**Product**
A laser-guided, driverless pallet stacker for 1,000 kg. It carries pallets between production machines, floor places and low racking.

**Who needs it**
Integrators who build automated production lines and add the truck to them under their own fleet control. They need it complete, easy to service on site, and drivable by hand when a line is stopped.

**Load and lift**
- 1,000 kg at a load centre of 600 mm
- Pallets of 800 x 1,200 mm to EN 13698-1, taken from the short side: clear opening 100 mm high and 600 mm wide, with a 145 mm board along its middle
- Sets down on shelves up to 2,300 mm; full lift within 30 s
- 500,000 lifts

**Size and mass**
- Length 2,500 mm, width 1,050 mm
- Passes a 2,750 mm door with the forks down
- Turns within a radius of 1,800 mm
- 1,200 kg at most, unladen

**Travel and energy**
- 1.3 m/s empty, 0.9 m/s laden
- Short ramps of 3%; dips of 5 mm in the floor
- 24 V; 6 h on a charge at a mean 600 W
- Battery changed without a crane

**Site**
- Indoors, dry concrete, 5 to 40 °C, people about
- Reflectors for guidance hang 2.2 to 2.4 m up
- ISO 3691-4 when driverless, ISO 3691-1 when driven by hand

**Business**
- 150 a year
- Works cost €20,000

**Maker**
A vehicle builder with laser cutting, press brakes, sawing, turning, milling, welding, powder coating and assembly. Regular suppliers do castings, forgings, gears, extrusions, stampings, bent tube, mouldings, thermoforming, rubber, springs, hydraulics and electronics.

# The design

**Carrying a tonne without a counterweight**

The load decides the layout. A counterbalanced truck has about 1,400 mm of length left behind its forks. The load centre would lie some 750 mm ahead of its front axle, and its own weight at most 600 mm behind: 1,000 x 750 against 1,200 x 600 kg mm. It tips.

Support legs are needed, then. Outside the pallet they make the truck 800 + 2 x (100 + 30) = 1,060 mm wide, which is over the limit. From its short side the pallet is open underneath, so the legs go in below the forks. The lowered forks are 88 mm high in an opening of 100. They span 570 mm of its 600 and reach 1,084 mm past the load stops, under the third cross board at 1,055.

The load rollers stand 1,200 mm behind the drive wheel, and the load centre 1,306. Each leg therefore gets 9.81 x 1,306 / 1,200 / 2 = 5.3 kN from the load, and about 7 kN with its share of the truck.

**Legs that last**

At the base plate's edge, 645 mm from the roller, 5.3 kN bends a leg. Solid S355 bar of 100 x 50 mm sees 83 MPa at each lift. A tube of the same outside with 5 mm walls would see 153 MPa. A fillet weld of class 71 allows about 113 MPa for 500,000 cycles, so the bar wins. Two bars weigh 74 kg, which the mass limit can bear.

**A mast that fits the door**

To lift a pallet off a 2,300 mm shelf the forks must reach 2,400. The carriage's top rollers run 445 mm above them, so a single-stage mast would stand over 2,800 mm high and miss the door. I use two stages. The inner mast rises 1,250 mm, and two leaf chains raise the forks twice as far, to 2,588.

The rails are S355 channel, 107 x 45 x 14 mm, sawn to length. The load's moment of 8 kN m, shared by two rails, gives 64 MPa. At full lift the mast's guide rollers are only 426 mm apart, and the load, less what chains and cylinders balance, puts 9.81 x 750 / 426 / 2 = 8.6 kN on each.

The cylinders lift 2 x (1,000 + 130) + 135 kg, or 23.5 kN. One central cylinder would stand where the carriage's chain yoke runs, so two stand outside the rails. Their 35 mm plungers need 122 bar; relief is at 150. Taken as a bare 35 mm rod over the full 3.04 m, each buckles at 16 kN and carries 11.8. But a ring on the mast holds the barrel's top, so only 1.47 m stands free: 16 x (3.04 / 1.47)² = 68 kN, over five times the load. Ball seats at the top keep side load off the seals. At 6 l/min the full lift takes 24 s. A check valve holds the load, and hose-burst valves guard the hoses.

Each fork is a folded 5 mm channel over two bars of 20 x 52 mm. If the bars alone carry the load, they see 165 MPa at the heel gussets. Welded to the channel they form one section of 1.14 million mm⁴, and the gussets' ends see 2.97 x 23.8 / 1.14 = 62 MPa.

**One wheel that drives and steers**

The drive wheel stands under its steering axis and turns 90° each way, so the truck pivots between its load rollers. The bumper then sweeps a radius of 1,641 mm. With 60° it would sweep about 1,900 and miss the target.

- **Traction:** the motor gives 4.8 N m at 3,000 rpm. Two spur stages of 24.3:1 make that 110 N m and 1.49 m/s at the 230 mm wheel. A 3% ramp, laden and with 2% of rolling drag, asks 2,030 x 9.81 x 0.05 x 0.115 = 115 N m. That is just over the continuous rating and far below the 300 N m peak, so short ramps are fine.
- **Steering:** turning the wheel on the spot takes roughly 80 N m. The servo, its planetary gearbox and a 5:1 spur stage are rated at 150.
- **Floor contact:** rigid casters would lift the drive wheel over a dip. Each caster has a sprung ram with 6 mm of travel each way. At 13.6 N/mm, a 6 mm dip takes only 160 N off the drive wheel.

The gear case and cover are sand-cast iron. At 150 a year a pattern pays, and one casting holds both bearing bosses and the steering pad.

**Seeing and stopping**

The navigation lidar looks out at 2,278 mm, level with the reflectors. Its tower stands on the fixed mast, so lifting does not move it. Its bracket hides a sector behind it, and the raised mast and load lie inside that sector. About 250° stays clear at every lift height.

A safety scanner looks out under the bumper. Laden, the drive wheel grips with about 2 kN, so the truck slows at 1 m/s². I hold laden speed to 1.0 m/s, which needs 0.5 m and leaves 0.3 s for reaction in a field of 0.8 m. Down a 3% ramp it needs 0.71 m and leaves 0.09 s; empty at 1.49 m/s isn't worked out. The delays must be added up before release, and the field lengthened or the speed cut to suit. The bumper is 940 mm wide, as are the side guards behind it; at 850 it would leave 45 mm of each guard to the scanners alone. It has 70 mm of travel and trips within 10: pushed at one end, it gives 4 x 640 / 340 = 7.5 mm there before its sensor trips. Creeping forward at 0.3 m/s, braking takes 45 mm and the delay, if within 33 ms, 10 more: 65 with the trip. Down a 3% ramp braking takes 64, so 84 in all, which overruns the stroke; the stroke must be longer, or the truck must creep slower there.

For driving by hand I choose a tiller over a pendant, because it fixes where the driver walks. It allows travel only between 15 and 65° of fold.

**Energy at the price**

Six hours at 600 W take 3.6 kWh. Two 12 V, 200 Ah lead-acid trays hold 4.8. Lithium would be lighter, but the mass limit does not need it and the cost aim speaks against it. The stacked trays slide out sideways on acetal skids onto a pallet truck. At a friction of 0.2 that takes 190 x 9.81 x 0.2 = 373 N.

Cost also sets the processes. Chassis, carriage and boxes are mostly laser-cut plate, folded and welded, with no tools of their own. The nose cover is vacuum-formed ABS, since an injection mould of that size would not pay at 150 a year. Motors, hydraulics, bearings, sensors and controllers are bought.

**Cables that move**

The carriage's sensor cable runs over a sheave between the chains, and a sprung sleeve keeps it taut. The drive motor's three cores rise through the hollow steering axis into a free loop. A wrapped loom climbs beside the mast to the control box.

**Assembly and service**

1. Weld and coat chassis, masts and carriage.
2. Fit rollers, casters and bumper.
3. Build the drive unit on the bench and hang it in its slewing bearing.
4. Fit hydraulics, then bring in the inner mast with its carriage.
5. Add control box, lidar tower and tiller.
6. Slide in the batteries; fit covers and side guards.

The nose cover draws off forward after four screws, with the tiller in place.

**Check against the brief**

- **Payload, 1,000 kg at 600 mm:** strength met by the sums above; proof load to be tested. Sideways tipping with the load raised, on rollers 390 mm apart, must still be worked out.
- **Pallet:** met, with 12 mm over the forks and 15 mm at each side. Guidance must hold that; to be tested.
- **Shelf 2,300 mm:** met, forks reach 2,588.
- **Lift in 30 s:** met, 24 s.
- **500,000 lifts:** to be tested. The fork heel welds are the weakest, at an estimated 900,000.
- **Length and width:** met, 2,210 of 2,500 and 940 of 1,050 mm.
- **Door:** met, 2,457 of 2,750 mm over the lidar's plugs.
- **Turning radius:** met, 1,641 of 1,800 mm.
- **Mass:** to be weighed. I first estimated 900 kg, but the pieces add up to nearer 1,030, of 1,200.
- **Speed:** met by the drive, 1.49 m/s empty (1.3 asked) and 1.0 laden (0.9), if the scanner's field allows it.
- **Ramps:** met for short ones only.
- **Dips of 5 mm:** met, 6 mm of travel; a 1 mm shim must come out from each caster whenever the drive tyre has worn by as much.
- **24 V, 6 h:** met at 75% discharge with warm batteries; near 5 °C and with age they hold less, to be tested; if under 150 Ah remain, larger ones must go in.
- **Battery change:** no crane, but one side guard and a screwed door come off first; pull to be tested.
- **Reflectors:** met, 2,278 mm, within 2,200 to 2,400.
- **Both standards, and 5 to 40 °C:** ISO 3691-4 is not met yet: forks first, no safety-rated sensor watches for people; one must be added. The rest is to be tested.
- **Fleet control:** a radio client is fitted; its interface must be agreed with the buyer.
- **€20,000:** not costed. Lead-acid batteries, untooled plate and the formed cover serve it.

Weak spots: the plates beside the load rollers clear the floor by 12 mm. Above 0.3 m/s, and at it down a ramp, the bumper alone cannot stop the truck in time, so the safety controller lets driverless travel go faster only under a live scanner field.

Please don't release the truck for driverless work among people until a safety-rated sensor watches the fork side, and both the bumper and this speed limit are tested.

design.py (build123d, millimetres) builds the pieces and their assembly, and ends with product, the parts list, where each made piece names the folder of its shop programs. Its other words: bodies: what moves as one, the first standing still; joins: how the copies of a body hold; joints: a tree, each at 0 in the pose drawn; stops: copies that meet at the end of a range; loops: pins that close a linkage; couples: gears, screws, belts and cables; followers: pushed along until they touch; rolls: how it runs on the floor; springs: their two ends; cables: drawn only; order: each copy with the way it comes from, and how far; show: about six seconds of the product at work; along: threaded on before the wire is fixed; carries: the load of its use; yearly: how many are made in a year; spec: the ratings, loads, sizes and flows of such a product; drives: what moves each axis; tools: tool points with their payload; tolerances: datums, sizes and fits that matter, by piece. Part 1 of 6:

FILE: design.py
import functools
import math

from build123d import *

# Laser-guided pallet stacker, 1,000 kg. x runs along the forks, and the origin lies on the floor under the steering axis.

SIDES = (-1, 1)
PITCH = {3: 0.5, 4: 0.7, 5: 0.8, 6: 1, 8: 1.25, 10: 1.5, 12: 1.75, 16: 2}
CLEAR = {3: 3.4, 4: 4.5, 5: 5.5, 6: 6.6, 8: 9, 10: 11, 12: 13.5, 16: 17.5}
BEARINGS = {6203: (17, 40, 12), 6204: (20, 47, 14), 6305: (25, 62, 17)}
TAPERS = {30205: (25, 52, 16.25, 15, 13), 30207: (35, 72, 18.25, 17, 15)}  # ISO 355: bore, outside, width in all, of the cone and of the cup
TAPER_ANGLE, TAPER_ROLLERS = 13.856, {25: (1, 6.3, 16, 11.921, -82.886, 93.196), 35: (1.5, 8.7, 17, 11.931, -117.359, 129.395)}  # by bore: corner radius, roller, count, lean, the cones' apex, from there to a roller
CLIPS = {16: (15.2, 1, 2.2, 3.7), 20: (19, 1.2, 2.6, 4), 25: (23.9, 1.2, 3, 4.4)}  # DIN 471: groove, thickness, width, lugs
TIGHT, SEAT = 0.02, 0.01  # interference of pressed pins, which are m6 besides, and of bearing seats (k5 and N7)
SLIP, PILOT_PLAY, LEAD_IN = 0.02, 0.06, 1  # play of dowels and outer rings that slide home (H7), play of a milled recess, chamfer of a bore
EDGE_BREAK = 0.3  # on open cut edges of pieces that are too large to tumble: milled on cross plate and lidar platform, brushed by hand on the rest
WRAP = 0.04  # a wrapped bush to ISO 3547 is so much over its H7 seat, and a rod that slides in it so much under size
CLINCH_HOLE = 8.7  # for a self-clinching nut M6
SENSOR_D, SENSOR_L, SENSOR_HOLE, SENSOR_NUT = 12, 50, 13, 4  # M12 x 1 barrel sensors, each between two nuts
WIRE_HOLE, SIDE_HOLE, BAY_HOLE_D, GRIP_THREAD = 16, 10, 60, 12
INLET_L, SMALL_INLET, INLET, LOOM_INLET = 10, 10, 14, 32  # keyed round sockets M8, M12 and M23
GLANDS = {12: (15, 6.2, 20), 20: (24, 12, 24), 25: (30, 18.4, 28)}  # thread x 1.5: across flats, bore, height

# Chassis
BODY_Y, FLARE_Y, SIDE_T, SIDE_R = 375, 410, 6, 9
FLARE_X0, FLARE_X1 = 338, 368
SKIRT_X, SKIRT_R, SKIRT_END, SKIRT_Z0, SKIRT_Z1 = -182, 95, -50, 132, 285
KEEL_Z, APRON_X = 45, 70
WEB_Y, WEB_T = 205, 10
BULKHEAD_X, BULKHEAD_T, BULKHEAD_Z = 190, 8, 795
WALL_X, WALL_T, WALL_Z = 432, 8, 690
BASE_Z, BASE_T, BASE_X1 = 76, 12, 555
BASE_TOP, BAY_X = BASE_Z + BASE_T, BULKHEAD_X + BULKHEAD_T
FOOT_X0, FOOT_X1 = 350, 510
JACK_HOLE = 25
DECK_Z, DECK_X, DECK_T = 797, 392, 3
DECK_SCREWS = [(y, WALL_Z - 22) for y in (-382, -100, 100, 382)]
LOOM_X, LOOM_Y, LOOM_D = 368, -290, 18
LOOM_RUN, LOOM_WRAP = [(416 - 11 * k, LOOM_Y + 10 * k, 905 + 112 * k) for k in range(3)], (2, 15, 20)  # the loom's straight run; thickness, width and pitch of its spiral wrap
LID_X, LID_Z, LID_L, LID_T, LID_SLOPE, LID_RIM = 150, 821, 180, 2, 7, 22
LID_SLOT_X, LID_SLOT_Y = 78, 290
LID_FORK_Y, LID_FORK_W, LID_FORK_Z, LID_FORK_T = 42, 40, 780, 3
LID_RIB_X, LID_RIB_H, LID_RIB_T = 150, 30, 3
BAY_HOLE = (-45, 743)  # for the battery leads
SIDE_WIRE = (385, 205)  # the side sensors' leads pass the rear wall here, as y and z
DOOR_X, DOOR_TOP, DOOR_SLANT, DOOR_KNEE, DOOR_GAP, DOOR_GRIP = 194, 695, (400, 424), 640, 1.5, (264, 610)  # battery door in the far side
DOOR_TAB, DOOR_TOP_SCREWS, DOOR_REAR_SCREWS = (24, 40, 8), (225, 310), (140, 560)  # its tabs; the x of two screws and the z of two more
BAY_WINDOW = (-58, 47, 666, 706)  # loom and sensor leads plug into the back of the junction box through here
CHARGER, CHARGER_D, CHARGER_DEPTH, CHARGER_SCREWS = (280, 745), 40, 30, [(s * 30, 0) for s in SIDES]  # charging socket in the far side
WALL_NOTCH = (25, 14)

# Legs and load rollers
LEG_Y, LEG_W, LEG_H, LEG_R, LEG_END, LEG_TIP = 195, 100, 50, 2, 1140, 1370  # solid bar: the rated load adds 83 MPa at its root
AXLE_X, ROLLER_D, ROLLER_W, CHEEK_T, CHEEK_Z0, CHEEK_Z1 = 1200, 80, 70, 12, 12, 82  # the cheeks stand over the tyres, and the lowered forks land on them
TIP_Z0, TIP_Z1, TIP_TAPER, SPARE_X, NOSE_BAR = 30, 64, 45, 1290, (20, 30)
PIN_D, SHIM_T = 20, 3

# Casters. Each rides on a sprung ram that bears about 0.5 kN, so the drive wheel keeps over 4 kN on an uneven floor; when the truck leans, the ram meets its stop.
CASTER_X, CASTER_Y, CASTER_H, CASTER_D, CASTER_TRAIL, CASTER_PLATE_T = -28, 315, 128, 100, 38, 12
CASTER_HOLES, CASTER_TOP = [(a * 30, b * 40) for a in SIDES for b in SIDES], (84, 100)
CASTER_SHIMS, CASTER_SHIM_T = 4, 1  # they centre the travel, and come out one by one as the drive wheel's tyre wears
CASTER_TRAVEL, CASTER_RAM_D, CASTER_PILOT, CASTER_PIN, CASTER_PIN_Z = 6, 30, 27, 10, 292  # travel each way
CASTER_GUIDE, CASTER_BUSH, CASTER_BUSH_SPAN = (45, 31, 155), (34, 20), 108  # tube: outside, bore, length; bush: outside, length
CASTER_SPRING = dict(wire=6, outer=60, active_coils=6, free_length=130, fitted_length=96)
CARRIER_Z = CASTER_H + CASTER_SHIMS * CASTER_SHIM_T
CARRIER_TOP = CARRIER_Z + CASTER_PLATE_T
CASTER_GUIDE_Z, CASTER_PLATE_Z = CARRIER_TOP + CASTER_TRAVEL, CARRIER_TOP + CASTER_SPRING["fitted_length"]

# Mast. As drawn the inner mast stands LIFTED above its lowest place, and the forks twice as much.
STROKE, LIFTED = 1250, 266
RAIL_W, RAIL_H, RAIL_WALL = 107, 45, 14  # its track of 79 suits a combined roller of 77.7
MAST_X, INNER_SETBACK = WALL_X + WALL_T, 10
OUTER_X, OUTER_Y, OUTER_TOP = MAST_X + RAIL_W / 2, 292, 1870
INNER_X, INNER_Y, INNER_Z0, INNER_TOP = OUTER_X + INNER_SETBACK, 242, 368, 2152
GUIDE_D, GUIDE_W, GUIDE_BORE, GUIDE_GAP, STUB_PILOT = 77.7, 27, 40, 8, 24
FOOT_GUIDE_Z, CARRIAGE_GUIDES = 418, (665, 1065)
HEAD_GUIDE_X, HEAD_GUIDE_Z, HEAD_FOOT_Z = 517, 1828, 1700  # a roller at each outer rail's top, 426 over the foot roller at full lift; the flange is cut away there, and the foot roller goes in under it
STRIP, STRIP_X, STRIP_Z0 = (16, 25), 462, 800  # the top roller's track on the inner rail's back
PAD, PAD_SHANK, PAD_Y = (22, 7.5), (12, 12), 260  # a wear pad faces the roller across the track
TIE_X, TIE_Z, TIE_T = 370, 1630, 25
LOW_TIE_H, LOW_TIE_T = 120, 10
CAP_X0, CAP_X1, CAP_Y, CAP_T, CAP_H, CAP_WALL, CAP_R = 352, 517, 346, 20, 73, 4, 32
RAM_X, RAM_Y, RAM_D, ROD_D, RAM_TOP, GLAND_L, ROD_L, RAM_SPIGOT = 488, 320, 50, 35, 1811, 120, 1731, 16
RAM_RING_Z, RAM_RING_T, RAM_RING_PLAY, PORT_Z, GLAND_SEAMS = 1660, 10, 1.5, 130, (1731, 1767)
OIL_WAY, OIL_WAY_R = 6, 17  # two drillings lead from the port into the bore, at the rim of the lowered plunger
BLEED, BLEED_SEAT, BLEED_Z = (5, 4), (9, 0.5), RAM_TOP - GLAND_L - 5  # thread and spot face of a screw that lets the air out from under the gland
BALL_SEAT, BALL_SEAT_H, ROD_BOLT, ROD_FLOAT = (30, 17, 19, 22), 9.1, (16, 30), 1.5  # DIN 6319 M16: outside, both bores, ball radius; the shoulder screw leaves the rod's end free to rock and shift
ROD_TOP, ROD_SHIM = INNER_TOP - BALL_SEAT_H, (24, 17, 0.5)  # it leaves 0.4 under the screw's head
GUSSET_Y, GUSSET_X, GUSSET_Z, GUSSET_T = 352, 466, 660, 8
CHAIN_Y, CHAIN_R, CHAIN_H, PULLEY_X, PULLEY_Z, PULLEY_W, PULLEY_LUG_T = 130, 45, 14, 465, 2050, 38, 10
PULLEY_PIN_D, KEEPER_D, KEEPER_RISE = BEARINGS[6305][0], 8, 58  # a pin over each pulley keeps a slack chain or cable in its groove
SHEAVE_D, SHEAVE_W, SHEAVE_PLAY, MAST_CABLE = 104, 20, 0.5, 6  # for the carriage's cable
SLEEVE_D, SLEEVE_TRAVEL = 16, 35  # a sprung sleeve keeps that cable taut, and gives way as the chains stretch
ANCHOR_HEAD, ANCHOR_L, NUT_H, LOCK_NUT_H, TAKE_UP = 34, 100, 14.8, 8, 30  # each end of a chain draws in by TAKE_UP: together 3.5% of its length
WIRE_X, WIRE_Y = 505, -70

# Carriage and forks, for 800 x 1,200 pallets to EN 13698-1: they span 570 of its opening of 600, and reach under its third cross board, 1,055 from the load stops
FORK_Z, FORK_X, FORK_L, FORK_W, FORK_H, FORK_T, FORK_R, FORK_TAPER = BASE_TOP + 2 * LIFTED, 590, 1200, 180, 58, 5, 6, 130
BAR_T, BAR_Y, BAR_L = 20, 69, 1050
FRAME_T, FRAME_TOP = 25, 1015
CHEEK_Y, CARRIAGE_CHEEK_T, CARRIAGE_X = 172, 20, 465
YOKE_Z, YOKE_X = 760, 480
HEEL_L, HEEL_H, HEEL_T = 110, 90, BAR_T  # each gusset is as thick as the bar under it
STOP_H, STOP_T = 175, 6
SENSOR_RISE, TIP_PLATE_X, HEEL_PLATE_X = 18, FORK_X + FORK_L - 70, FORK_X + HEEL_L - 40
STOP_SENSOR_Z, TIP_SENSOR_Z = FORK_Z + SENSOR_RISE, FORK_Z - FORK_T - SENSOR_RISE
FRAME_WIRE_Y, FRAME_WIRE_Z, CROSSING_Z = 156, FORK_Z + 50, FORK_Z + 76  # the near load sensor's lead crosses high on the frame's back, clear of the height encoder
HUB, HUB_SIZE, HUB_SCREWS = (522, 70), (80, 60, 34), (-32, 32)
HUB_INLET, HUB_OUTLETS = (-18, 0), [(x, s * 11) for x in (4, 22) for s in SIDES]
FRAME_Y, BACKREST_ZS, BACKREST_DEPTH = LEG_Y + FORK_W / 2 + 4, (657, 715), 20
LOAD_CENTRE, PAYLOAD = 600, 1000  # from the load stops

# Traction drive; y runs along the wheel's axle
WHEEL_D, WHEEL_W, WHEEL_PCD, WHEEL_WEB, WHEEL_FLANGE = 230, 75, 80, (12, 24), 38
FIRST = dict(module=1.5, pinion=20, wheel=108, y=75, width=16)
SECOND = dict(module=2, pinion=18, wheel=81, y=93, width=24)
BACKLASH, GEAR_FLOAT = 0.15, 0.2
WHEEL_FIT, LAY_FIT = 0.05, 0.04  # these gears are pressed on; at the least they hold 430 and 140 N m without their keys, and the brake asks 390 and 90
WHEEL_Z = WHEEL_D / 2
LAY_Z = WHEEL_Z + SECOND["module"] * (SECOND["pinion"] + SECOND["wheel"]) / 2
MOTOR_Z = LAY_Z + FIRST["module"] * (FIRST["pinion"] + FIRST["wheel"]) / 2
CASE_Y, CASE_FLOOR, CASE_BOSS, CASE_SPLIT, CASE_TOP = 42, 54, 69, 119, 400
CASE_R, CASE_WALL, CASE_NECK, CASE_DRAFT, CASE_FILLET, CASE_LID_T, CASE_LID_BOSS = 100, 14, 66, 1.5, 4, 10, 23
CASE_SCREWS = [(s * x, z) for s in SIDES for x, z in ((55, 40), (93, 125), (93, 214), (57, 358))]
CASE_DOWELS = [(-93, 170), (74, 280)]
CASE_JACKS = [(-x, z) for x, z in CASE_DOWELS]  # two of the cover's screws push it off its sealant here
CASE_PAD_SCREWS = [(s * 35, y) for s in SIDES for y in (58, 102)]
PAD_DOWELS, PAD_DOWEL = [(s * 48, 80) for s in SIDES], 10  # they fix the wheel's heading to the steering gear
CASE_THREAD, PAD_THREAD, DOWEL_DEPTH, SPOT = 14, 22, 13, 2
OIL_PLUGS = [(50, 160), (0, 42)]  # level and drain
SEAL, SEAL_LEAD, END_CAP = (50, 72, 8), 2, (7, 1.5)
ANVIL_BORE = 32  # behind the lay shaft: an anvil backs it here while its second bearing is pressed on, then a cap shuts the bore
MAIN_BEARING, TAIL_BEARING = TAPERS[30207], TAPERS[30205]  # back to back, their load centres 82 apart: 9.9 and 4.1 kN with the truck empty; at full speed the pair lasts 14,000 h so, and 24,000 h laden
MAIN_Y, MAIN_BOSS, MAIN_LAND = 51, 73, 63  # the main cone's back, the end of its boss, the bore of its cup's shoulder
TAIL_Y, TAIL_BOSS, TAIL_LAND = 124, 36, 45  # the tail cup's back, the height of its boss, the bore of its shoulder
TAIL_SHIM, TAIL_WASHER, TAIL_THREAD = (35, 25, 1), (36, 10.5, 4), 24  # the shim is chosen for an end play of 0.02 to 0.05
MOTOR_D, MOTOR_L, MOTOR_PILOT, MOTOR_SHAFT, MOTOR_PCD = 150, 130, 50, 14, 76
KEY_HOLE, PULLER_PCD = 16, 70
BRAKE_D, BRAKE_L, BRAKE_PCD, BRAKE_BORE, ENCODER_L = 128, 48.4, 112, 20, 22
KEYS = {14: (5, 3, 2.3), 20: (6, 3.5, 2.8), 22: (6, 3.5, 2.8), 28: (8, 4, 3.3)}  # DIN 6885: width, depth in the shaft, depth in the hub

# Steering
STEER = dict(module=3, pinion=18, wheel=90, width=25)
SLEW = dict(bore=90, split=148, outside=210, width=25, inner_pcd=112, outer_pcd=187, screw=8, count=12, start=15, sink=(14, 8.6))
SLEW_Z, SLEW_PILOT, SLEW_RECESS = CASE_TOP + STEER["width"] + 3, 5, 3
SLEW_TOP = SLEW_Z + SLEW["width"]
PLATE_Z, PLATE_T, PLATE_X, PLATE_HOLE = SLEW_TOP - SLEW_RECESS, 20, -170, 160
PLATE_TOP = PLATE_Z + PLATE_T
STEER_ANGLE, STEER_PILOT, STEER_FLANGE, STEER_SHAFT, STEER_RANGE = 44, 80, 90, 22, 90
STEER_SCREWS = [(a * 36, b * 36) for a in SIDES for b in SIDES]
STOP_R, STOP_PIN, STOP_L, STOP_ANGLES = 118, 12, 40, (12, 168)
AXIS_BORE, AXIS_GRIP_L, CORE_D, CORE_PITCH, AXIS_WIRES = 70, 25, 10, 15, [(s * 6, -20) for s in SIDES]  # the motor's three cores, and the leads of brake and encoder
CORE_OFFSETS = (-CORE_PITCH, 0, CORE_PITCH)
CORE_LOOP_X, CLEAT_Z, CLEAT, CLEAT_SCREWS = -135, 625, (30, 76, 20), [(0, s * 30) for s in SIDES]  # the cores swing in a free loop of over 500 from the grip to a cleat on the tiller bridge

# Tiller
BRIDGE_X, BRIDGE_Y, BRIDGE_FOOT, BRIDGE_Z, BRIDGE_T, BRIDGE_LEG_T, BRIDGE_HOLE = 68, 118, 165, 750, 20, 6, 92
BRIDGE_RECESS = 2  # the bearing's seat; its floor lies at BRIDGE_Z
BRIDGE_UNDER = BRIDGE_Z + BRIDGE_RECESS - BRIDGE_T
BRIDGE_SCREWS = [(a * 45, b * 148) for a in SIDES for b in SIDES]
SWIVEL = dict(bore=55, split=85, outside=120, width=15, inner_pcd=65, outer_pcd=105, screw=5, count=8, start=22.5, sink=(9.5, 5.4))
SWIVEL_TOP, SWIVEL_FLANGE, TURN_SENSOR_Z = BRIDGE_Z + SWIVEL["width"], (78, 12), BRIDGE_UNDER - 32
COLUMN_D, COLUMN_Z0, COLUMN_Z1, COLUMN_BORE, COLUMN_SOCKET = 110, 842, 887, 20, 5
COLUMN_SCREWS = [(a * 14, b * 14) for a in SIDES for b in SIDES]
COLUMN_THREAD, TURN_SENSOR_BORE, TURN_SENSOR_THREAD, TURN_PIN_L = 16, 40, 8, 60
POST_R, TURN_PIN, TURN_PIN_Z, TURN_RANGE, TURN_SENSOR_X, TURN_SENSOR_ANGLE = 70, 16, 777, 90, 56, 45
DETENT_D, DETENT_L, DETENT_NOSE, DETENT_S, DETENT_SLOT, DETENT_HEX, DETENT_DEEP = 10, 19, 6, 2, 1.6, 0, 2  # a ball plunger parks the tiller straight ahead
DETENT_Z, DETENT_GAP, DETENT_PRESSED, DIMPLE = 742, 0.4, 0.3, (5, 0.3)
CAM_R, CAM_T, DRIVE_ZONE = 44, 6, (15, 65)  # folded less or more than this, the tiller cuts travel and sets the brake (ISO 3691-1)
SWITCH, SWITCH_ANGLE, SWITCH_GAP, SWITCH_SCREWS = (28, 16, 10), -30, 1.5, [(23, s * 5) for s in SIDES]
ARM_W, ARM_WALL, ARM_Z0, ARM_Z1, ARM_SLOT, ARM_SLOT_Z = 60, 6, 912, 1215, 20, 1045
PIVOT, PIVOT_D, BUSH_D, FORK_GAP, TILLER_CHEEK_T = (55, 937), 16, 18, 63, 8
CROSS_PIN, SPACER_D, EYE_GAP = 8, 14, 6.4
REST_PIN, SPRING_FOOT, SPRING_EYE = (PIVOT[0] + (ARM_W + CROSS_PIN) / 2, 973), (16, 909), (60, 1088)
ARM_RIB, ARM_RIB_Y, ARM_RIB_T = [(0, 1005), (-14, 1030, 20), (-14, 1060, 60), (-2, 1160), (0, 1160)], 18, 4  # ribs on the arm's front, each side of the gas spring
HEAD_Z, HEAD_SCREWS, HEAD_BUTTON = 1165, [(s * 13, 1192) for s in SIDES], (58, 94, 52, 76, 1228, 1256)
HEAD_ROWS = [(HEAD_Z, 17, 96, 38), (1200, 12, 120, 48), (1240, 8, 134, 52), (1300, 10, 118, 52), (1345, 8, 112, 52), (1382, 8, 108, 50)]  # z, front, back, half width
GRIP_D, GRIP_PATH = 28, [(70, 30, 1196), (62, 88, 1212), (40, 128, 1252), (16, 142, 1300), (16, 128, 1330), (30, 104, 1340), (40, 80, 1340)]  # turned, the grips pass 24 from the touchscreen

# Nose cover and stop button
NOSE_X, NOSE_Y, NOSE_BOW, NOSE_CORNER, NOSE_Z, NOSE_DRAFT, NOSE_WALL, NOSE_SHOULDER = -212, 398, 2400, 105, 275, 1.5, 4, 26
NOSE_LAND = 1.5  # taken off the foot of the bow: the cover stands on this land while its rear edges are routed
NOSE_CROWN = [(-260, 700), (-20, 788), (220, 826)]
NOSE_EDGE = [(94, NOSE_Z), (145, 785), (145, 830)]
HUMP = [(170, 700), (120, 798, 16), (78, 811, 10), (74, 840, 12), (0, 840)]
COLLAR_SLOT = 60  # open to the rear, so that the cover draws off forward with the tiller in place
SLOT_COVER, SLOT_COVER_T, SLOT_SCREWS = [(BULKHEAD_X, 776), (BULKHEAD_X, 812), (67, 812), (67, 838)], 3, [(s * 16, 785) for s in SIDES]
NOSE_SCREWS = [(72, 330), (114, 720)]
BOSS_D, BOSS_L, NOSE_HOLE = 16, 25, 10
BUTTON_X, BUTTON_Y, BUTTON_Z, BUTTON_HOLE, BUTTON_COLLAR = 119, -88, 806, 22.3, (36, 22)
BUTTON_NOTCH = 40  # in the cover, open to the rear: the button and its lead stay on the truck when the cover draws off
BRACKET_W, BRACKET_T, BRACKET_NOSE, BRACKET_FOOT, BRACKET_SCREWS = 70, 5, 22, 772, [(BUTTON_Y + s * 24, 782) for s in SIDES]

# Bumper, scanner and side guards
BAND_X, BAND_R, BAND_FLAT, BAND_TURN, BAND_TAIL, BAND_Z, BAND_H, BAND_T, BAND_CORNER = -420, 220, 242, 72, 61, 123, 70, 5, 8  # as wide as the side guards; pushed in askew, its ends stay 12 ahead of them
PLUNGER_Y, PLUNGER_D, PLUNGER_HEAD, PLUNGER_THREAD, BUMP = 170, 16, (30, 25), 18, 70  # of this stroke 10 at most trip the sensor, and the laden truck stops from 0.3 m/s in 55
GUIDE_L, GUIDE_PCD, GUIDE_FLANGE, GUIDE_NOSE, GUIDE_BUSH_L, GUIDE_BUSH_SUNK = 125, 52, 8, (27, 31), 15, 2
BAND_PIN_X, BAND_PIN, BAND_FLOAT, BAND_LUG_T, PLUNGER_NOSE = -399, 8, 3, 5, 15  # the band pivots on both plungers and floats sideways on the far one, so a push at a corner can't cock them
SPRING_L, SPRING_CORE, SPRING_SEAT = 70, 20, (28, 4)
LIGHT_SPRING = dict(wire=2, outer=26, active_coils=9, free_length=95, fitted_length=SPRING_L)  # for the cable sleeve
BUMPER_SPRING, SOCKET_COLLAR = dict(wire=2, outer=32, active_coils=8, free_length=145, fitted_length=105), (36, 4)
BUMP_SENSOR_X, PLUNGER_NECK, PLUNGER_COLLAR = -159, 22, 12
PLUNGER_X, GUIDE_X = BAND_PIN_X - PLUNGER_NOSE, SKIRT_X - GUIDE_L
SCANNER_X, SHELF_Z, SHELF_T, SHELF_W = -290, 170, 4, 120
SCANNER_SCREWS = [(SCANNER_X + a * 35, b * 35) for a in SIDES for b in SIDES]
SHELF_SCREWS = [(s * 40, 210) for s in SIDES]
SKIRT_WIRE = (-95, 230)
GUARD_X0, GUARD_X1, GUARD_END, GUARD_Y, GUARD_Z, GUARD_T, GUARD_D, GUARD_WALL = -88, 480, 562, 453, 181, 4, 34, 2
GUARD_SCREWS = [(x, 102) for x in (110, 275)]
SIDE_SENSOR, SIDE_SENSOR_SIZE = (518, 428), (84, 50, 36)
SIDE_SENSOR_SCREWS = (-25, 25)
ROOF_X0, ROOF_X1, ROOF_POST, ROOF_Y, ROOF_Z, ROOF_T, ROOF_BOLT, GUARD_LUG_T = 486, 576, 40, FLARE_Y - 8, 266, 3, (498, 134), 8
REAR_EYE, REAR_EYE_Y, REAR_EYE_T, REAR_EYE_SCREW = (660, 108), 63, 8, 14
REAR_EYE_SCREWS = [(REAR_EYE_SCREW, 0), (0, REAR_EYE_SCREW), (-REAR_EYE_SCREW, 0), (0, -REAR_EYE_SCREW)]

# Power in the body: places on the bulkhead as y, z
HEAT_PLATE, HEAT_T = (-362, -85, 480, 790), 8
HEAT_SCREWS = [(y, z) for y in (-348, -99) for z in (494, 762)]
UNITS = {"traction": ((-285, 600), (140, 180, 70), [(a * 60, b * 80) for a in SIDES for b in SIDES]), "steering": ((-150, 585), (100, 150, 48), [(a * 40, b * 65) for a in SIDES for b in SIDES]),
         "contactor": ((-285, 732), (100, 56, 66), [(a * 40, 0) for a in SIDES]), "fuse": ((-160, 715), (120, 36, 36), [(a * 50, 0) for a in SIDES]),
         "branches": ((-167, 763), (110, 46, 36), [(a * 45, 0) for a in SIDES])}  # middle, size, screws
JUNCTION, JUNCTION_SIZE, JUNCTION_SCREWS = (-7, 628), (140, 160, 36), [(-61, 0), (61, 0)]
INLET_YS, INLET_ZS = ([middle + pitch * (k - 1.5) for k in range(4)] for middle, pitch in zip(JUNCTION, (26, 30)))  # sockets on its face
BAY_LOOM, BAY_INLETS = (-37, 686), [(-3, 676), (17, 676), (-3, 696), (17, 696), (37, 696)]  # and on its back
PLUG, PLUG_SIZE, PLUG_SCREWS = (85, BAY_HOLE[1]), (180, 70, 33), [(-45, 0), (-20, 0)]
PACK, PACK_SCREWS, PACK_DEPTH = (295, 465), [(-45, 0), (20, 0)], 112
HOSE_YS, HOSE_Z = (172, 192), 678  # the hoses cross the bay over the batteries
BATTERY, BATTERY_RIM, BATTERY_FOOT = (200, 600, 286), 36, 6  # one tray. Two are stacked, and slide out together through the far side onto a pallet truck
EAR_Y, EAR_H, EAR_T, EAR_DROP, EAR_BOLT_Y = 340, 50, 6, 45, 322  # a tray has an ear at each end: the near one slides behind a keeper, the far one is bolted
KEEPER_T, SKID, SKID_PITCH, SKID_SCREWS = 12, (40, 660, 6), 140, (-230, 70, 330)  # acetal skids: width, length, thickness; their screws' y
SKID_Y0, SKID_SUNK = -BATTERY[1] / 2, 0.5
BATTERY_ZS = [BASE_TOP + SKID[2] + k * (BATTERY[2] - BATTERY_FOOT) for k in range(2)]
BATTERY_SCREWS = [(EAR_BOLT_Y, z + BATTERY[2] - EAR_DROP) for z in BATTERY_ZS]

# Control box
BOX_X0, BOX_SEAM, BOX_Y, BOX_Z0, BOX_Z1, BOX_T, BOX_R = 190, 292, 310, 1205, 1562, 2, 2
BOX_CHAMFER, BOX_KNEE = (35, 40), (421, 1288)
BOX_SCREWS = [(s * 270, z) for s in SIDES for z in (1320, 1525)]
TAB_Y, TAB_X, TAB_T = 235, 280, 4
VENT, VENT_SIZE, VENT_PITCH, VENTS = (355, -110), (70, 6), 16, 12  # in the floor, for the air that the fan blows in
GRILLE, GRILLE_W, GRILLE_T, GRILLE_RINGS = (348, 1472), 106, 1.5, [(0, 1), (14, 6), (28, 12), (42, 18)]
GRILLE_SCREWS = [(a * 41, b * 41) for a in SIDES for b in SIDES]
SCREEN_Z, SCREEN, SCREEN_CUT, KEY_SWITCH, RESET = 1386, (270, 186), (234, 166), (-70, 1256), (-20, 1256)
SCREEN_SCREWS = [(a * 126, b * 70) for a in SIDES for b in SIDES]
LAMP_X, LAMP_Y, LAMP_Z, LAMP_D, BEACON_X = 314, 166, 1657, 100, 272
RADIO_Y, ANTENNA_X, ANTENNA_D, ANTENNA_H = 75, 330, 46, 15  # a low antenna on the roof, straight over the radio
BOX_LOOM, BOX_WIRES = (385, -270), [(360, -95), (PULLEY_X - CHAIN_R, 0)]
PANEL_X, PANEL_T, PANEL = MAST_X - BOX_T - BOSS_L, 6, (240, 1275, 1548)
PANEL_SCREWS = [(s * 226, z) for s in SIDES for z in (1305, 1534)]
COMPUTER, COMPUTER_SCREWS = (105, 1460), [(a * 100, b * 45) for a in SIDES for b in SIDES]
DIN_Z, DIN_SCREWS = 1335, (-195, 195)
BOARD, BOARD_SIZE, BOARD_T, STANDOFF_L = (-130, 1465), (120, 80), 1.6, 10
BOARD_SCREWS, BOARD_HOLE = [(a * 55, b * 35) for a in SIDES for b in SIDES], 3.2
BOARD_OUTLETS, BOARD_SUPPLY, BOARD_BUS, BOARD_PLUG_ROW = (33, 11, -11, -33), -30, 5, 34  # plugs for amber lamp, beacon, red lamp and fan, for 24 V and for CAN

# Lidar tower
LUG_X, LUG_Y, LUG_T, LUG_Z0, LUG_Z1 = 354, 296, 12, 1617, 1692
TOWER_SCREWS = [(x, z) for x in (372, 399, 426) for z in (1636, 1672)]
TOWER_T, CROSS_X0, CROSS_X1, CROSS_Z, CROSS_T = 6, 84, 250, 1896, 8
POST_X, POST_Y, POST_D, POST_WALL, POST_Z0 = 173, 119, 35, 3, 1709
CROSS_WIRE = (POST_X + 55, 25 - POST_Y)
COLLAR_FLANGE, COLLAR_HUB, COLLAR_T, COLLAR_L, COLLAR_PCD, COLLAR_SET_Z = 80, 52, 8, 38, 66, 25
COLLAR_PLAY = 0.25  # takes the largest tube to EN 10305-1 with its chrome; the set screws take up the rest
PLATFORM_Z, PLATFORM_T, PLATFORM_X0, PLATFORM_X1, PLATFORM_Y = 2198, 8, 86, 256, 160
LIDAR_X, LIDAR_D, LIDAR_Z0, LIDAR_Z1, LIDAR_Z2, LIDAR_TOP = 62, 116, 2215, 2245, 2322, 2395
HOOD_X, HOOD_Y, HOOD_T, HOOD_TOP, HOOD_NOTCH = 168, 65, 4, 2392, 2278
LIDAR_SCREWS = [(s * 38, z) for s in SIDES for z in (2338, 2378)]
HOOD_SCREWS = [(192, s * 35) for s in SIDES]

# The bin that it carries
BIN_X, BIN_L, BIN_W, BIN_H, BIN_BAR, BIN_FOOT, BIN_RAIL = 925, 800, 800, 595, 40, (80, 125), 285


def polar(radius, angle):
    return radius * math.cos(math.radians(angle)), radius * math.sin(math.radians(angle))


def ring_of(pcd, count, start=0):
    return [polar(pcd / 2, start + 360 * k / count) for k in range(count)]


def about(middle, offsets):
    return [(middle[0] + u, middle[1] + v) for u, v in offsets]


def at(point, way=(0, 0, 1), x=None):
    """The place whose z axis points along way."""
    return Plane(origin=point, x_dir=x, z_dir=way).location


def on_side(y):
    """For a plate that is sketched in x and z; its thickness runs from y toward -y."""
    return at((0, y, 0), (0, -1, 0), (1, 0, 0))


def on_front(x):
    """For a plate that is sketched in y and z; its thickness runs from x toward +x."""
    return at((x, 0, 0), (1, 0, 0), (0, 1, 0))


def both_sides(inner, thickness):
    """The places of a pair of plates whose inner faces lie at -inner and +inner."""
    return [on_side(-inner), on_side(inner + thickness)]


def outline(points):
    """A face through corners (x, y), or (x, y, radius) where they are rounded."""
    corners, edges = [], []
    for k, point in enumerate(points):
        p, before, after = (Vector(*points[i % len(points)][:2]) for i in (k, k - 1, k + 1))
        if len(point) < 3 or not point[2]:
            corners.append([p])
            continue
        u, v = (before - p).normalized(), (after - p).normalized()
        half = math.radians(u.get_angle(v)) / 2
        reach = point[2] / math.tan(half)
        corners.append([p + u * reach, p + (u + v).normalized() * (point[2] / math.sin(half) - point[2]), p + v * reach])
    for corner, following in zip(corners, corners[1:] + corners[:1]):
        if len(corner) == 3:
            edges.append(Edge.make_three_point_arc(*corner))
        if (corner[-1] - following[0]).length > 1e-6:
            edges.append(Edge.make_line(corner[-1], following[0]))
    face = Face(Wire(edges))
    return face if face.normal_at().Z > 0 else -face


def span(u0, u1, v0, v1, radius=0):
    return outline([(u0, v0, radius), (u1, v0, radius), (u1, v1, radius), (u0, v1, radius)])


def mirrored(half):
    """The corners of an outline that is symmetric about its second axis."""
    return [*half, *[(-p[0], *p[1:]) for p in half[::-1]]]


def across(half):
    """The corners of an outline that is symmetric about its first axis."""
    return [*half, *[(p[0], -p[1], *p[2:]) for p in half[::-1]]]


def beside(path, distance):
    """The path moved to its left, with the sense in which it turns at each corner."""
    ways = [(Vector(*b[:2]) - Vector(*a[:2])).normalized() for a, b in zip(path, path[1:])]
    moved = []
    for p, u, v in zip(path, ways[:1] + ways, ways + ways[-1:]):
        q = Vector(*p[:2]) + Vector(-u.Y - v.Y, u.X + v.X) * (distance / (1 + u.dot(v)))
        moved.append((q.X, q.Y, round(u.cross(v).Z, 6)))
    return moved


def folded(path, thickness, radius):
    """The section of a bent sheet that lies left of the path; radius is the inner one."""
    near = [(x, y, (radius + thickness * (turn > 0)) * bool(turn)) for x, y, turn in beside(path, 0)]
    far = [(x, y, (radius + thickness * (turn < 0)) * bool(turn)) for x, y, turn in beside(path, thickness)]
    return outline(near + far[::-1])


def broken_edges(blank, thickness):
    """A cut plate, flat or bent, with its outline and windows chamfered on both skins."""
    with BuildPart() as plate:
        add(blank)
        flats = plate.faces().filter_by(GeomType.PLANE).filter_by(lambda face: 2 * face.area > thickness * face.outer_wire().length)
        bends = plate.faces().filter_by(GeomType.CYLINDER).filter_by(lambda face: any(edge.length > 2 * thickness for edge in face.edges().filter_by(GeomType.LINE)))
        edges = [edge for face in [*flats, *bends] for edge in face.edges()]
        chamfer([edge for edge in edges if edges.count(edge) == 1 and not edge.is_closed], EDGE_BREAK)
    return plate.part


def stepped(start, steps, edge=0.5, inside=False):
    """Points (radius, z) of a turned skin from steps (diameter, z where it ends), with its proud edges chamfered."""
    points, z, way = [], start, -1 if inside else 1
    for k, (d, end) in enumerate(steps):
        rise = [way * (d - steps[i][0]) / 2 if 0 <= i < len(steps) else 9 for i in (k - 1, k + 1)]
        c0, c1 = (edge if r > edge + 0.2 else 0 for r in rise)
        z += abs(rise[0]) < 0.1  # a slight step is a cone, 1 long
        points += [(d / 2 - way * c0, z), (d / 2, z + c0)][not c0:] + [(d / 2, end - c1), (d / 2 - way * c1, end)][not c1:]
        z = end
    return points


def lathe_section(outside, bore=None):
    """Half the section of a turned piece, in the plane XZ."""
    bore = bore or [(0, outside[0][1]), (0, outside[-1][1])]
    return Plane.XZ * outline([*outside, *bore[::-1]])


def clip_groove(d, z):
    """Diameter, start and width of the groove for a circlip that stands on z."""
    return CLIPS[d][0], z, CLIPS[d][1] + 0.1


def groove_section(groove, d):
    return Plane.XZ * span(groove[0] / 2, d / 2 + 1, groove[1], groove[1] + groove[2])


def blind_section(d, depth, core=None, deeper=0):
    """Half the section of a drilled hole that runs from the origin toward -z."""
    r = (core or d) / 2
    tail = [(r, -depth), (r, -depth - deeper)] if core else []
    return Plane.XZ * outline([(0, 0), (d / 2, 0), (d / 2, -depth), *tail, (0, -depth - deeper - 0.6 * r)])


@functools.cache
def tapped_hole(d, depth):
    with BuildPart() as hole:
        revolve(blind_section(d, depth, round(d - PITCH[d], 1), 3 * PITCH[d]), Axis.Z)
    return hole.part


@functools.cache
def drilled_hole(d, depth):
    with BuildPart() as hole:
        revolve(blind_section(d, depth), Axis.Z)
    return hole.part


def lead_in(d):
    """The chamfer at the mouth of a bore that runs from the origin toward -z."""
    return Solid.make_cone(d / 2, d / 2 + LEAD_IN, LEAD_IN, Plane.XY.offset(-LEAD_IN))


def bores(points, d):
    """A sketch of round holes."""
    with BuildSketch() as holes:
        with Locations(*points):
            Circle(d / 2)
    return holes.sketch


def gear_section(module, teeth):
    """Involute teeth of 20 degrees, one of them on +x."""
    r = module * teeth / 2
    base, tip, root = r * math.cos(math.radians(20)), r + module, r - 1.25 * module
    involute = lambda radius: math.degrees(math.tan(a := math.acos(min(base / radius, 1))) - a)
    half = lambda radius: 90 / teeth - math.degrees(BACKLASH / 2 / r) + involute(r) - involute(radius)
    low, edges = max(base, root), []
    radii = [low + (tip - low) * f for f in (0, 0.1, 0.3, 0.6, 1)]
    for k in range(teeth):
        a, step = 360 * k / teeth, 360 / teeth
        rising, falling = ([Vector(*polar(q, a + s * half(q))) for q in radii] for s in SIDES)
        edges += [Edge.make_spline(rising), Edge.make_three_point_arc(rising[-1], polar(tip, a), falling[-1]), Edge.make_spline(falling[::-1])]
        foot, following = polar(root, a + half(low)), polar(root, a + step - half(low))
        if low > root:
            edges += [Edge.make_line(polar(root, a - half(low)), rising[0]), Edge.make_line(falling[0], foot)]
        edges.append(Edge.make_three_point_arc(foot, polar(root, a + step / 2), following))
    return Face(Wire(edges))


def tip_diameter(stage, which):
    return stage["module"] * (stage[which] + 2)


def hub_keyway(d):
    return span(0, d / 2 + KEYS[d][2], -KEYS[d][0] / 2, KEYS[d][0] / 2)


def key_section(d, z, length):
    """A round-ended key on the +x side of a shaft, at the bottom of its seat."""
    width, depth, _ = KEYS[d]
    return Plane.YZ.offset(d / 2 - depth) * span(-width / 2, width / 2, z - length / 2, z + length / 2, width / 2)


# ---------------------------------------------------------------- chassis

INSIDE_Y = BODY_Y - SIDE_T
STEER_AT = polar(STEER["module"] * (STEER["pinion"] + STEER["wheel"]) / 2, STEER_ANGLE)
WIRE_SCREWS = [(WIRE_X, WIRE_Y + s * 45) for s in SIDES]
SKID_XS = [BAY_X + EAR_T + (BATTERY[0] + s * SKID_PITCH) / 2 for s in SIDES]


def ring_holes(bearing, ring):
    return ring_of(bearing[f"{ring}_pcd"], bearing["count"], bearing["start"])


def lid_height(x):
    return LID_Z - (x - LID_X) * math.tan(math.radians(LID_SLOPE))


def base_plate_blank():
    with BuildPart() as plate:
        with BuildSketch():
            add(outline(across([(BAY_X, INSIDE_Y), (FLARE_X0 - 12, INSIDE_Y), (FLARE_X0 - 12, FLARE_Y), (FOOT_X1, FLARE_Y, 30), (BASE_X1, RAM_Y + 30, 20)])))
            add(bores([(RAM_X, s * RAM_Y) for s in SIDES], RAM_SPIGOT + 1), mode=Mode.SUBTRACT)
            add(bores(WIRE_SCREWS, 6), mode=Mode.SUBTRACT)
            add(bores([(x, y) for x in SKID_XS for y in SKID_SCREWS], 5), mode=Mode.SUBTRACT)
        extrude(amount=BASE_T)
    return plate.part


def make_base_plate():
    return broken_edges(base_plate_blank(), BASE_T)


@functools.cache
def make_leg():
    with BuildPart() as leg:
        with BuildSketch(Plane.YZ):
            RectangleRounded(LEG_W, LEG_H, LEG_R)
        extrude(amount=LEG_END - BAY_X)
        chamfer(leg.faces().filter_by(Axis.X).edges(), EDGE_BREAK)
    return leg.part


@functools.cache
def make_leg_cheek():
    with BuildPart() as cheek:
        with BuildSketch():
            add(outline([(LEG_END, CHEEK_Z0 + 6), (LEG_END + 20, CHEEK_Z0), (LEG_TIP - TIP_TAPER, CHEEK_Z0, 40), (LEG_TIP, TIP_Z0, 6), (LEG_TIP, TIP_Z1, 6), (LEG_TIP - TIP_TAPER, CHEEK_Z1, 40), (LEG_END, CHEEK_Z1)]))
            add(bores([(AXLE_X, ROLLER_D / 2)], PIN_D), mode=Mode.SUBTRACT)
            add(bores([(SPARE_X, ROLLER_D / 2)], 12.5), mode=Mode.SUBTRACT)
        extrude(amount=CHEEK_T)
    return cheek.part


@functools.cache
def make_leg_nose():
    with BuildPart() as nose:
        with BuildSketch():
            Rectangle(*NOSE_BAR)
        extrude(amount=LEG_W - 2 * CHEEK_T)
    return nose.part


def foot_block_blank():
    """Stabiliser block beside each leg's root."""
    with BuildPart() as block:
        extrude(outline([(FOOT_X0, LEG_Y + LEG_W / 2), (FOOT_X1, LEG_Y + LEG_W / 2), (FOOT_X1, FLARE_Y - 4, 30), (FOOT_X0, FLARE_Y - 4, 30)]), LEG_H)
        extrude(bores([(RAM_X, RAM_Y)], JACK_HOLE), LEG_H, mode=Mode.SUBTRACT)  # for the cylinder's screw
    return block.part


@functools.cache
def make_foot_block():
    return broken_edges(foot_block_blank(), LEG_H)


def bulkhead_blank():
    with BuildPart() as wall:
        with BuildSketch():
            add(span(-INSIDE_Y, INSIDE_Y, KEEL_Z, BULKHEAD_Z))
            add(bores([BAY_HOLE], BAY_HOLE_D), mode=Mode.SUBTRACT)
            add(span(*BAY_WINDOW, 6), mode=Mode.SUBTRACT)
            add(span(HOSE_YS[0] - 14, HOSE_YS[1] + 14, HOSE_Z - 13, HOSE_Z + 13, 12), mode=Mode.SUBTRACT)
            add(bores(HEAT_SCREWS + BATTERY_SCREWS + about(PACK, PACK_SCREWS), 8), mode=Mode.SUBTRACT)
            add(bores(about(JUNCTION, JUNCTION_SCREWS) + about(PLUG, PLUG_SCREWS) + SLOT_SCREWS + BRACKET_SCREWS, 6), mode=Mode.SUBTRACT)
        extrude(amount=BULKHEAD_T)
    return wall.part


def make_bulkhead():
    return broken_edges(bulkhead_blank(), BULKHEAD_T)


def rear_wall_blank():
    with BuildPart() as wall:
        with BuildSketch():
            add(span(SIDE_T - FLARE_Y, FLARE_Y - SIDE_T, BASE_TOP, WALL_Z))
            add(bores([(s * RAM_Y, PORT_Z) for s in SIDES], 30), mode=Mode.SUBTRACT)
            add(span(-WALL_NOTCH[0], WALL_NOTCH[0], BASE_TOP - 10, BASE_TOP + WALL_NOTCH[1], 6), mode=Mode.SUBTRACT)
            add(bores(DECK_SCREWS, CLEAR[6] + 1.4), mode=Mode.SUBTRACT)
            add(bores([(s * SIDE_WIRE[0], SIDE_WIRE[1]) for s in SIDES], SIDE_HOLE), mode=Mode.SUBTRACT)
        extrude(amount=WALL_T)
    return wall.part


def make_rear_wall():
    return broken_edges(rear_wall_blank(), WALL_T)


@functools.cache
def near_side_blank():
    rear, step = WALL_X + WALL_T, FLARE_X0 - 12
    with BuildPart() as side:
        extrude(folded([(SKIRT_END, -BODY_Y), (FLARE_X0, -BODY_Y), (FLARE_X1, -FLARE_Y), (rear, -FLARE_Y)], SIDE_T, SIDE_R), LID_Z)
        with BuildSketch(Plane.XZ):
            add(outline([(SKIRT_END, SKIRT_Z0), (APRON_X, SKIRT_Z0, 10), (APRON_X, KEEL_Z, 10), (step, KEEL_Z), (step, BASE_TOP), (rear, BASE_TOP), (rear, WALL_Z), (DECK_X + 4, DECK_Z, 20), (step, DECK_Z), (step, lid_height(step)),
                         (LID_X + 4, lid_height(LID_X + 4)), (LID_X + 4, 770, 5), (94, 770, 10), (48, SKIRT_Z1, 15), (SKIRT_END, SKIRT_Z1)]))
            add(bores([(x, z - (nose_half_width(z) - BODY_Y + SIDE_T / 2) * math.tan(math.radians(NOSE_DRAFT))) for x, z in NOSE_SCREWS], BOSS_D + 0.4), mode=Mode.SUBTRACT)
            add(bores(GUARD_SCREWS, 6), mode=Mode.SUBTRACT)
        extrude(amount=FLARE_Y + 1, mode=Mode.INTERSECT)
    return side.part


def make_near_side_plate():
    return broken_edges(near_side_blank(), SIDE_T)


DOOR_TABS = [Pos(x, DOOR_TOP - DOOR_TAB[0] / 2) for x in DOOR_TOP_SCREWS] + [Pos(WALL_X - DOOR_TAB[0] / 2, z) for z in DOOR_REAR_SCREWS]  # at their screws, in x and z


def door_outline(gap):
    """The battery door's opening in x and z, or less a gap the door, which stands on the sill."""
    edge = [(MAST_X + 2, DOOR_KNEE), (DOOR_SLANT[1], DOOR_KNEE), (DOOR_SLANT[0], DOOR_TOP), (DOOR_X, DOOR_TOP), (DOOR_X, BASE_TOP)]
    return outline([*[(x, z, 10 - math.copysign(gap, turn) if turn else 0) for x, z, turn in beside(edge, gap)], (MAST_X + 2, BASE_TOP)])


def far_side_blank():
    with BuildPart() as side:
        add(near_side_blank().mirror(Plane.XZ))
        with BuildSketch(Plane.XZ.offset(-BODY_Y)):
            add(bores([CHARGER], CHARGER_D + 1))
            add(bores(about(CHARGER, CHARGER_SCREWS), 6))
        extrude(amount=SIDE_T, mode=Mode.SUBTRACT)
        extrude(Plane.XZ * door_outline(0), -FLARE_Y - 1, mode=Mode.SUBTRACT)
    return side.part


def make_far_side_plate():
    return broken_edges(far_side_blank(), SIDE_T)


def battery_door_blank():
    """Lies flush in the far side, screwed to four tabs; the side guard comes off first."""
    with BuildPart() as door:
        add(near_side_blank().mirror(Plane.XZ))
        with BuildSketch(Plane.XZ):
            add(door_outline(DOOR_GAP))
            add(bores([tuple(tab.position)[:2] for tab in DOOR_TABS], CLEAR[6] + 0.4), mode=Mode.SUBTRACT)
            with Locations(DOOR_GRIP):
                SlotOverall(90, 28, mode=Mode.SUBTRACT)
        extrude(amount=-FLARE_Y - 1, mode=Mode.INTERSECT)
    return door.part


def make_battery_door():
    return broken_edges(battery_door_blank(), SIDE_T)

@functools.cache
def make_door_tab():
    """Drawn about its screw."""
    wide, high, thick = DOOR_TAB
    with BuildPart() as tab:
        with BuildSketch():
            add(span(-wide / 2, wide / 2, -wide / 2, high - wide / 2, 2))
            Circle(3, mode=Mode.SUBTRACT)
        extrude(amount=thick)
    return tab.part


SINK_HEAD, SINK_H = 11.2, 3.1  # countersunk screw M5


@functools.cache
def make_battery_skid():
    """The stack of 190 kg slides on two of these with a pull of under 400 N."""
    wide, long, thick = SKID
    with BuildPart() as skid:
        extrude(span(-wide / 2, wide / 2, SKID_Y0, SKID_Y0 + long), thick)
        with Locations(*[(0, y, thick) for y in SKID_SCREWS]):
            CounterSinkHole(CLEAR[5] / 2, SINK_HEAD / 2 + SKID_SUNK, counter_sink_angle=90)
    return skid.part


@functools.cache
def make_battery_keeper():
    """Welded to the bulkhead; a tray's near ear slides in behind its tongue."""
    end, tip, slot, back = -EAR_Y - 0.5, -BATTERY[1] / 2 - 8, BAY_X + EAR_T + 0.5, BAY_X + 24
    with BuildPart() as keeper:
        extrude(outline([(BAY_X, end - 20), (back, end - 20, 8), (back, tip, 4), (slot + 5, tip), (slot, tip - 12), (slot, end), (BAY_X, end)]), KEEPER_T)
    return keeper.part


def guide_screws(side):
    return about((side * PLUNGER_Y, BAND_Z), ring_of(GUIDE_PCD, 3, 90 - side * 90 + 180))


def front_skirt_blank():
    apron = WEB_Y + WEB_T
    with BuildPart() as skirt:
        extrude(folded(across([(SKIRT_END, BODY_Y), (SKIRT_X, BODY_Y)]), SIDE_T, SKIRT_R - SIDE_T), SKIRT_Z1)
        with BuildSketch(Plane.YZ):
            add(outline(mirrored([(apron, KEEL_Z), (apron, SKIRT_Z0, 10), (BODY_Y + 1, SKIRT_Z0), (BODY_Y + 1, SKIRT_Z1)])))
            add(bores([(s * PLUNGER_Y, BAND_Z) for s in SIDES], PLUNGER_D + 2), mode=Mode.SUBTRACT)
            add(bores(guide_screws(-1) + guide_screws(1) + SHELF_SCREWS, 6), mode=Mode.SUBTRACT)
            add(bores([SKIRT_WIRE], WIRE_HOLE), mode=Mode.SUBTRACT)
        extrude(amount=SKIRT_X - 1, mode=Mode.INTERSECT)
    return skirt.part


def make_front_skirt():
    return broken_edges(front_skirt_blank(), SIDE_T)


def web_blank():
    """Carries the drive plate."""
    with BuildPart() as web:
        with BuildSketch():
            add(span(SKIRT_X + SIDE_T, BULKHEAD_X, KEEL_Z, PLATE_Z))
            add(span(-60, 120, 270, 400, 40), mode=Mode.SUBTRACT)
            add(bores([(BUMP_SENSOR_X, BAND_Z)], SENSOR_HOLE), mode=Mode.SUBTRACT)
        extrude(amount=WEB_T)
    return web.part


@functools.cache
def make_web():
    return broken_edges(web_blank(), WEB_T)


@functools.cache
def make_caster_plate():
    """Carries a caster's guide and takes its spring."""
    with BuildPart() as plate:
        with BuildSketch():
            add(span(-59, 40, WEB_Y + WEB_T - CASTER_Y, INSIDE_Y - CASTER_Y))
            Circle(CASTER_GUIDE[0] / 2 + 0.15, mode=Mode.SUBTRACT)
        extrude(amount=CASTER_PLATE_T)
    return plate.part


CASTER_GUIDE_SKIN = stepped(0, [(CASTER_GUIDE[0], CASTER_GUIDE[2])], 1)
CASTER_GUIDE_BORE = stepped(0, [CASTER_BUSH, (CASTER_GUIDE[1], CASTER_BUSH_SPAN), (CASTER_BUSH[0], CASTER_GUIDE[2])], inside=True)
CASTER_SLOT, CASTER_SLOT_Z = CASTER_PIN + 0.2, CASTER_PIN_Z - CASTER_PIN / 2 - CASTER_TRAVEL - CASTER_GUIDE_Z
CASTER_RAM_SKIN = stepped(CARRIER_TOP - 8, [(CASTER_PILOT, CARRIER_TOP), (CASTER_RAM_D - WRAP, CASTER_PIN_Z + 14)], 1)


@functools.cache
def make_caster_guide():
    """The ram's cross pin runs in the slot at its top."""
    with BuildPart() as guide:
        revolve(lathe_section(CASTER_GUIDE_SKIN, CASTER_GUIDE_BORE), Axis.Z)
        extrude(Plane.YZ * span(-CASTER_SLOT / 2, CASTER_SLOT / 2, CASTER_SLOT_Z, CASTER_GUIDE[2]), CASTER_GUIDE[0], both=True, mode=Mode.SUBTRACT)
    return guide.part


@functools.cache
def make_caster_ram():
    """Its pilot is welded into the carrier from below."""
    with BuildPart() as ram:
        revolve(lathe_section(CASTER_RAM_SKIN), Axis.Z)
        extrude(Plane.YZ * bores([(0, CASTER_PIN_Z)], CASTER_PIN - TIGHT), CASTER_RAM_D, both=True, mode=Mode.SUBTRACT)
    return ram.part


@functools.cache
def make_caster_carrier():
    """The caster is bolted under it."""
    with BuildPart() as carrier:
        with BuildSketch():
            RectangleRounded(*CASTER_TOP, 8)
            Circle(CASTER_PILOT / 2 + 0.15, mode=Mode.SUBTRACT)
            add(bores(CASTER_HOLES, 8), mode=Mode.SUBTRACT)
        extrude(amount=CASTER_PLATE_T)
    return carrier.part


def coil_spring(spring):
    return sleeve(spring["outer"], spring["outer"] - 2 * spring["wire"], spring["fitted_length"])


@functools.cache
def make_caster_spring():
    return coil_spring(CASTER_SPRING)


@functools.cache
def make_caster_shim():
    with BuildPart() as shim:
        with BuildSketch():
            RectangleRounded(*CASTER_TOP, 8)
            add(bores(CASTER_HOLES, CLEAR[8]), mode=Mode.SUBTRACT)
        extrude(amount=CASTER_SHIM_T)
    return shim.part


def make_drive_plate():
    """Carries slewing bearing, steering motor and tiller bridge."""
    with BuildPart() as plate:
        with BuildSketch():
            add(outline(across([(PLATE_X, WEB_Y + WEB_T, 10), (BULKHEAD_X, WEB_Y + WEB_T)])))
            Circle(PLATE_HOLE / 2, mode=Mode.SUBTRACT)
            add(bores([STEER_AT], STEER_PILOT + 0.6), mode=Mode.SUBTRACT)  # its play sets the pinion's mesh
            add(bores(ring_holes(SLEW, "outer"), 8), mode=Mode.SUBTRACT)
            add(bores(about(STEER_AT, STEER_SCREWS), 6), mode=Mode.SUBTRACT)
            add(bores(BRIDGE_SCREWS, 8), mode=Mode.SUBTRACT)
            add(bores([polar(STOP_R, a) for a in STOP_ANGLES], STOP_PIN - TIGHT), mode=Mode.SUBTRACT)
            add(bores([(s * STOP_R, 0) for s in SIDES], SENSOR_HOLE), mode=Mode.SUBTRACT)
        extrude(amount=PLATE_T)
        extrude(bores([(0, 0)], SLEW["outside"] + PILOT_PLAY), SLEW_RECESS, mode=Mode.SUBTRACT)  # the bearing's seat
    return plate.part


BOSS_SKIN = stepped(0, [(BOSS_D, BOSS_L)])


@functools.cache
def make_boss():
    """Weld boss, tapped M6 right through."""
    with BuildPart() as boss:
        revolve(lathe_section(BOSS_SKIN), Axis.Z)
        Hole(3)
    return boss.part


def make_sensor_arm():
    x, z = REAR_EYE
    with BuildPart() as arm:
        with BuildSketch():
            add(outline([(BASE_X1 - 70, 40, 5), (x + 44, 40, 10), (x + 44, z + 32, 3), (x - 44, z + 32, 3), (x - 44, BASE_Z, 5), (BASE_X1 - 70, BASE_Z)]))
            add(bores(about(REAR_EYE, REAR_EYE_SCREWS), CLEAR[5]), mode=Mode.SUBTRACT)
        extrude(amount=REAR_EYE_T)
    return arm.part


def rear_deck_blank():
    half = FLARE_Y - SIDE_T - 1
    with BuildPart() as deck:
        extrude(Plane.XZ * folded([(WALL_X, WALL_Z - 42), (WALL_X, WALL_Z + 8), (DECK_X, DECK_Z), (FLARE_X0, DECK_Z)], DECK_T, DECK_T), half, both=True)
        extrude(outline(across([(FLARE_X0, INSIDE_Y - 3), (FLARE_X1 + 8, half), (WALL_X + 1, half)])), DECK_Z + 1, mode=Mode.INTERSECT)
        extrude(Plane.XY.offset(DECK_Z) * bores([(LOOM_X, LOOM_Y)], 25.5), -DECK_T, mode=Mode.SUBTRACT)
        extrude(Plane.YZ.offset(WALL_X) * bores(DECK_SCREWS, CLINCH_HOLE), -DECK_T, mode=Mode.SUBTRACT)
    return deck.part


def make_rear_deck():
    return broken_edges(rear_deck_blank(), DECK_T)


def battery_lid_blank():
    half = BODY_Y + 2 * LID_T + 0.5
    with BuildPart() as lid:
        extrude(Plane.YZ * folded(mirrored([(half, LID_T - LID_RIM), (half, LID_T)]), LID_T, LID_T), LID_L)
        with BuildSketch(Plane.XY):
            with Locations(*[(LID_SLOT_X, s * LID_SLOT_Y) for s in SIDES]):
                RectangleRounded(40, 100, 15)
        extrude(amount=LID_T, mode=Mode.SUBTRACT)
    return lid.part


def make_battery_lid():
    return broken_edges(battery_lid_blank(), LID_T)


def make_lid_rib():
    """Lets the lid bear a leaning hand."""
    with BuildPart() as rib:
        extrude(outline(mirrored([(INSIDE_Y - 12, -LID_RIB_H, 5), (INSIDE_Y - 2, 0)])), LID_RIB_T)
    return rib.part


@functools.cache
def make_lid_fork():
    """Straddles the bulkhead, so that the lid lifts off but can't slide."""
    x0, x1 = ((BULKHEAD_X + BAY_X + s * LID_FORK_W) / 2 for s in SIDES)
    gap = [(BULKHEAD_X - 4, LID_FORK_Z), (BULKHEAD_X - 1, LID_FORK_Z + 6), (BULKHEAD_X - 1, BULKHEAD_Z + 3, 2), (BAY_X + 1, BULKHEAD_Z + 3, 2), (BAY_X + 1, LID_FORK_Z + 6), (BAY_X + 4, LID_FORK_Z)]
    with BuildPart() as fork:
        extrude(outline([(x0, lid_height(x0)), (x0, LID_FORK_Z, 5), *gap, (x1, LID_FORK_Z, 5), (x1, lid_height(x1))]), LID_FORK_T)
    return fork.part


# ---------------------------------------------------------------- nose cover

def nose_half_width(z, wall=0):
    return NOSE_Y - wall - (z - NOSE_Z) * math.tan(math.radians(NOSE_DRAFT))


def nose_crown():
    """Middle (x, z) and radius of the arc that the cover's top follows."""
    arc = Edge.make_three_point_arc(*NOSE_CROWN)
    return arc.arc_center.X, arc.arc_center.Y, arc.radius


def nose_plan(z, wall, rear):
    """The cover's outline at height z: a bowed front, round corners and straight sides."""
    inset = NOSE_Y - nose_half_width(z, wall)
    bow_x, corner_y = NOSE_X + NOSE_BOW, NOSE_Y - NOSE_CORNER
    lean = math.degrees(math.asin(corner_y / (NOSE_BOW - NOSE_CORNER)))
    corner_x = bow_x - polar(NOSE_BOW - NOSE_CORNER, lean)[0]
    on_corner = lambda angle, s: (corner_x - polar(NOSE_CORNER - inset, angle)[0], s * (corner_y + polar(NOSE_CORNER - inset, angle)[1]), z)
    end = lambda s: (rear, s * (NOSE_Y - inset), z)
    return Wire([Edge.make_three_point_arc(on_corner(lean, 1), (NOSE_X + inset, 0, z), on_corner(lean, -1)), Edge.make_three_point_arc(*[on_corner(a, -1) for a in (lean, 50, 90)]), Edge.make_line(on_corner(90, -1), end(-1)),
                 Edge.make_line(end(-1), end(1)), Edge.make_line(end(1), on_corner(90, 1)), Edge.make_three_point_arc(*[on_corner(a, 1) for a in (90, 50, lean)])])


@functools.cache
def nose_body(wall, bottom, rear):
    """The solid under the cover's outer skin, or with a wall under its inner skin."""
    x, z, radius = nose_crown()
    hump = [(r, h, (HUMP[k][2] - math.copysign(wall, turn)) if turn else 0) for k, (r, h, turn) in enumerate(beside(HUMP, wall))]
    with BuildPart() as body:
        add(Solid.make_loft([nose_plan(h, wall, rear) for h in (bottom, 860)], ruled=True))
        with Locations(at((x, 0, z), (0, 1, 0), (0, 0, -1))):
            Cylinder(radius - wall, 3 * NOSE_Y, mode=Mode.INTERSECT)
        fillet([e for e in body.faces().sort_by(Axis.Z)[-1].edges() if e.center().X < rear - 1], NOSE_SHOULDER - wall)
        revolve(Plane.XZ * outline([(0, hump[0][1]), *hump]), Axis.Z)
    return body.part


def nose_screw_places(wall=0):
    lean = math.tan(math.radians(NOSE_DRAFT))
    return [at((x, s * nose_half_width(z), z), (0, s, lean), (1, 0, 0)) * Pos(0, 0, -wall) for s in SIDES for x, z in NOSE_SCREWS]
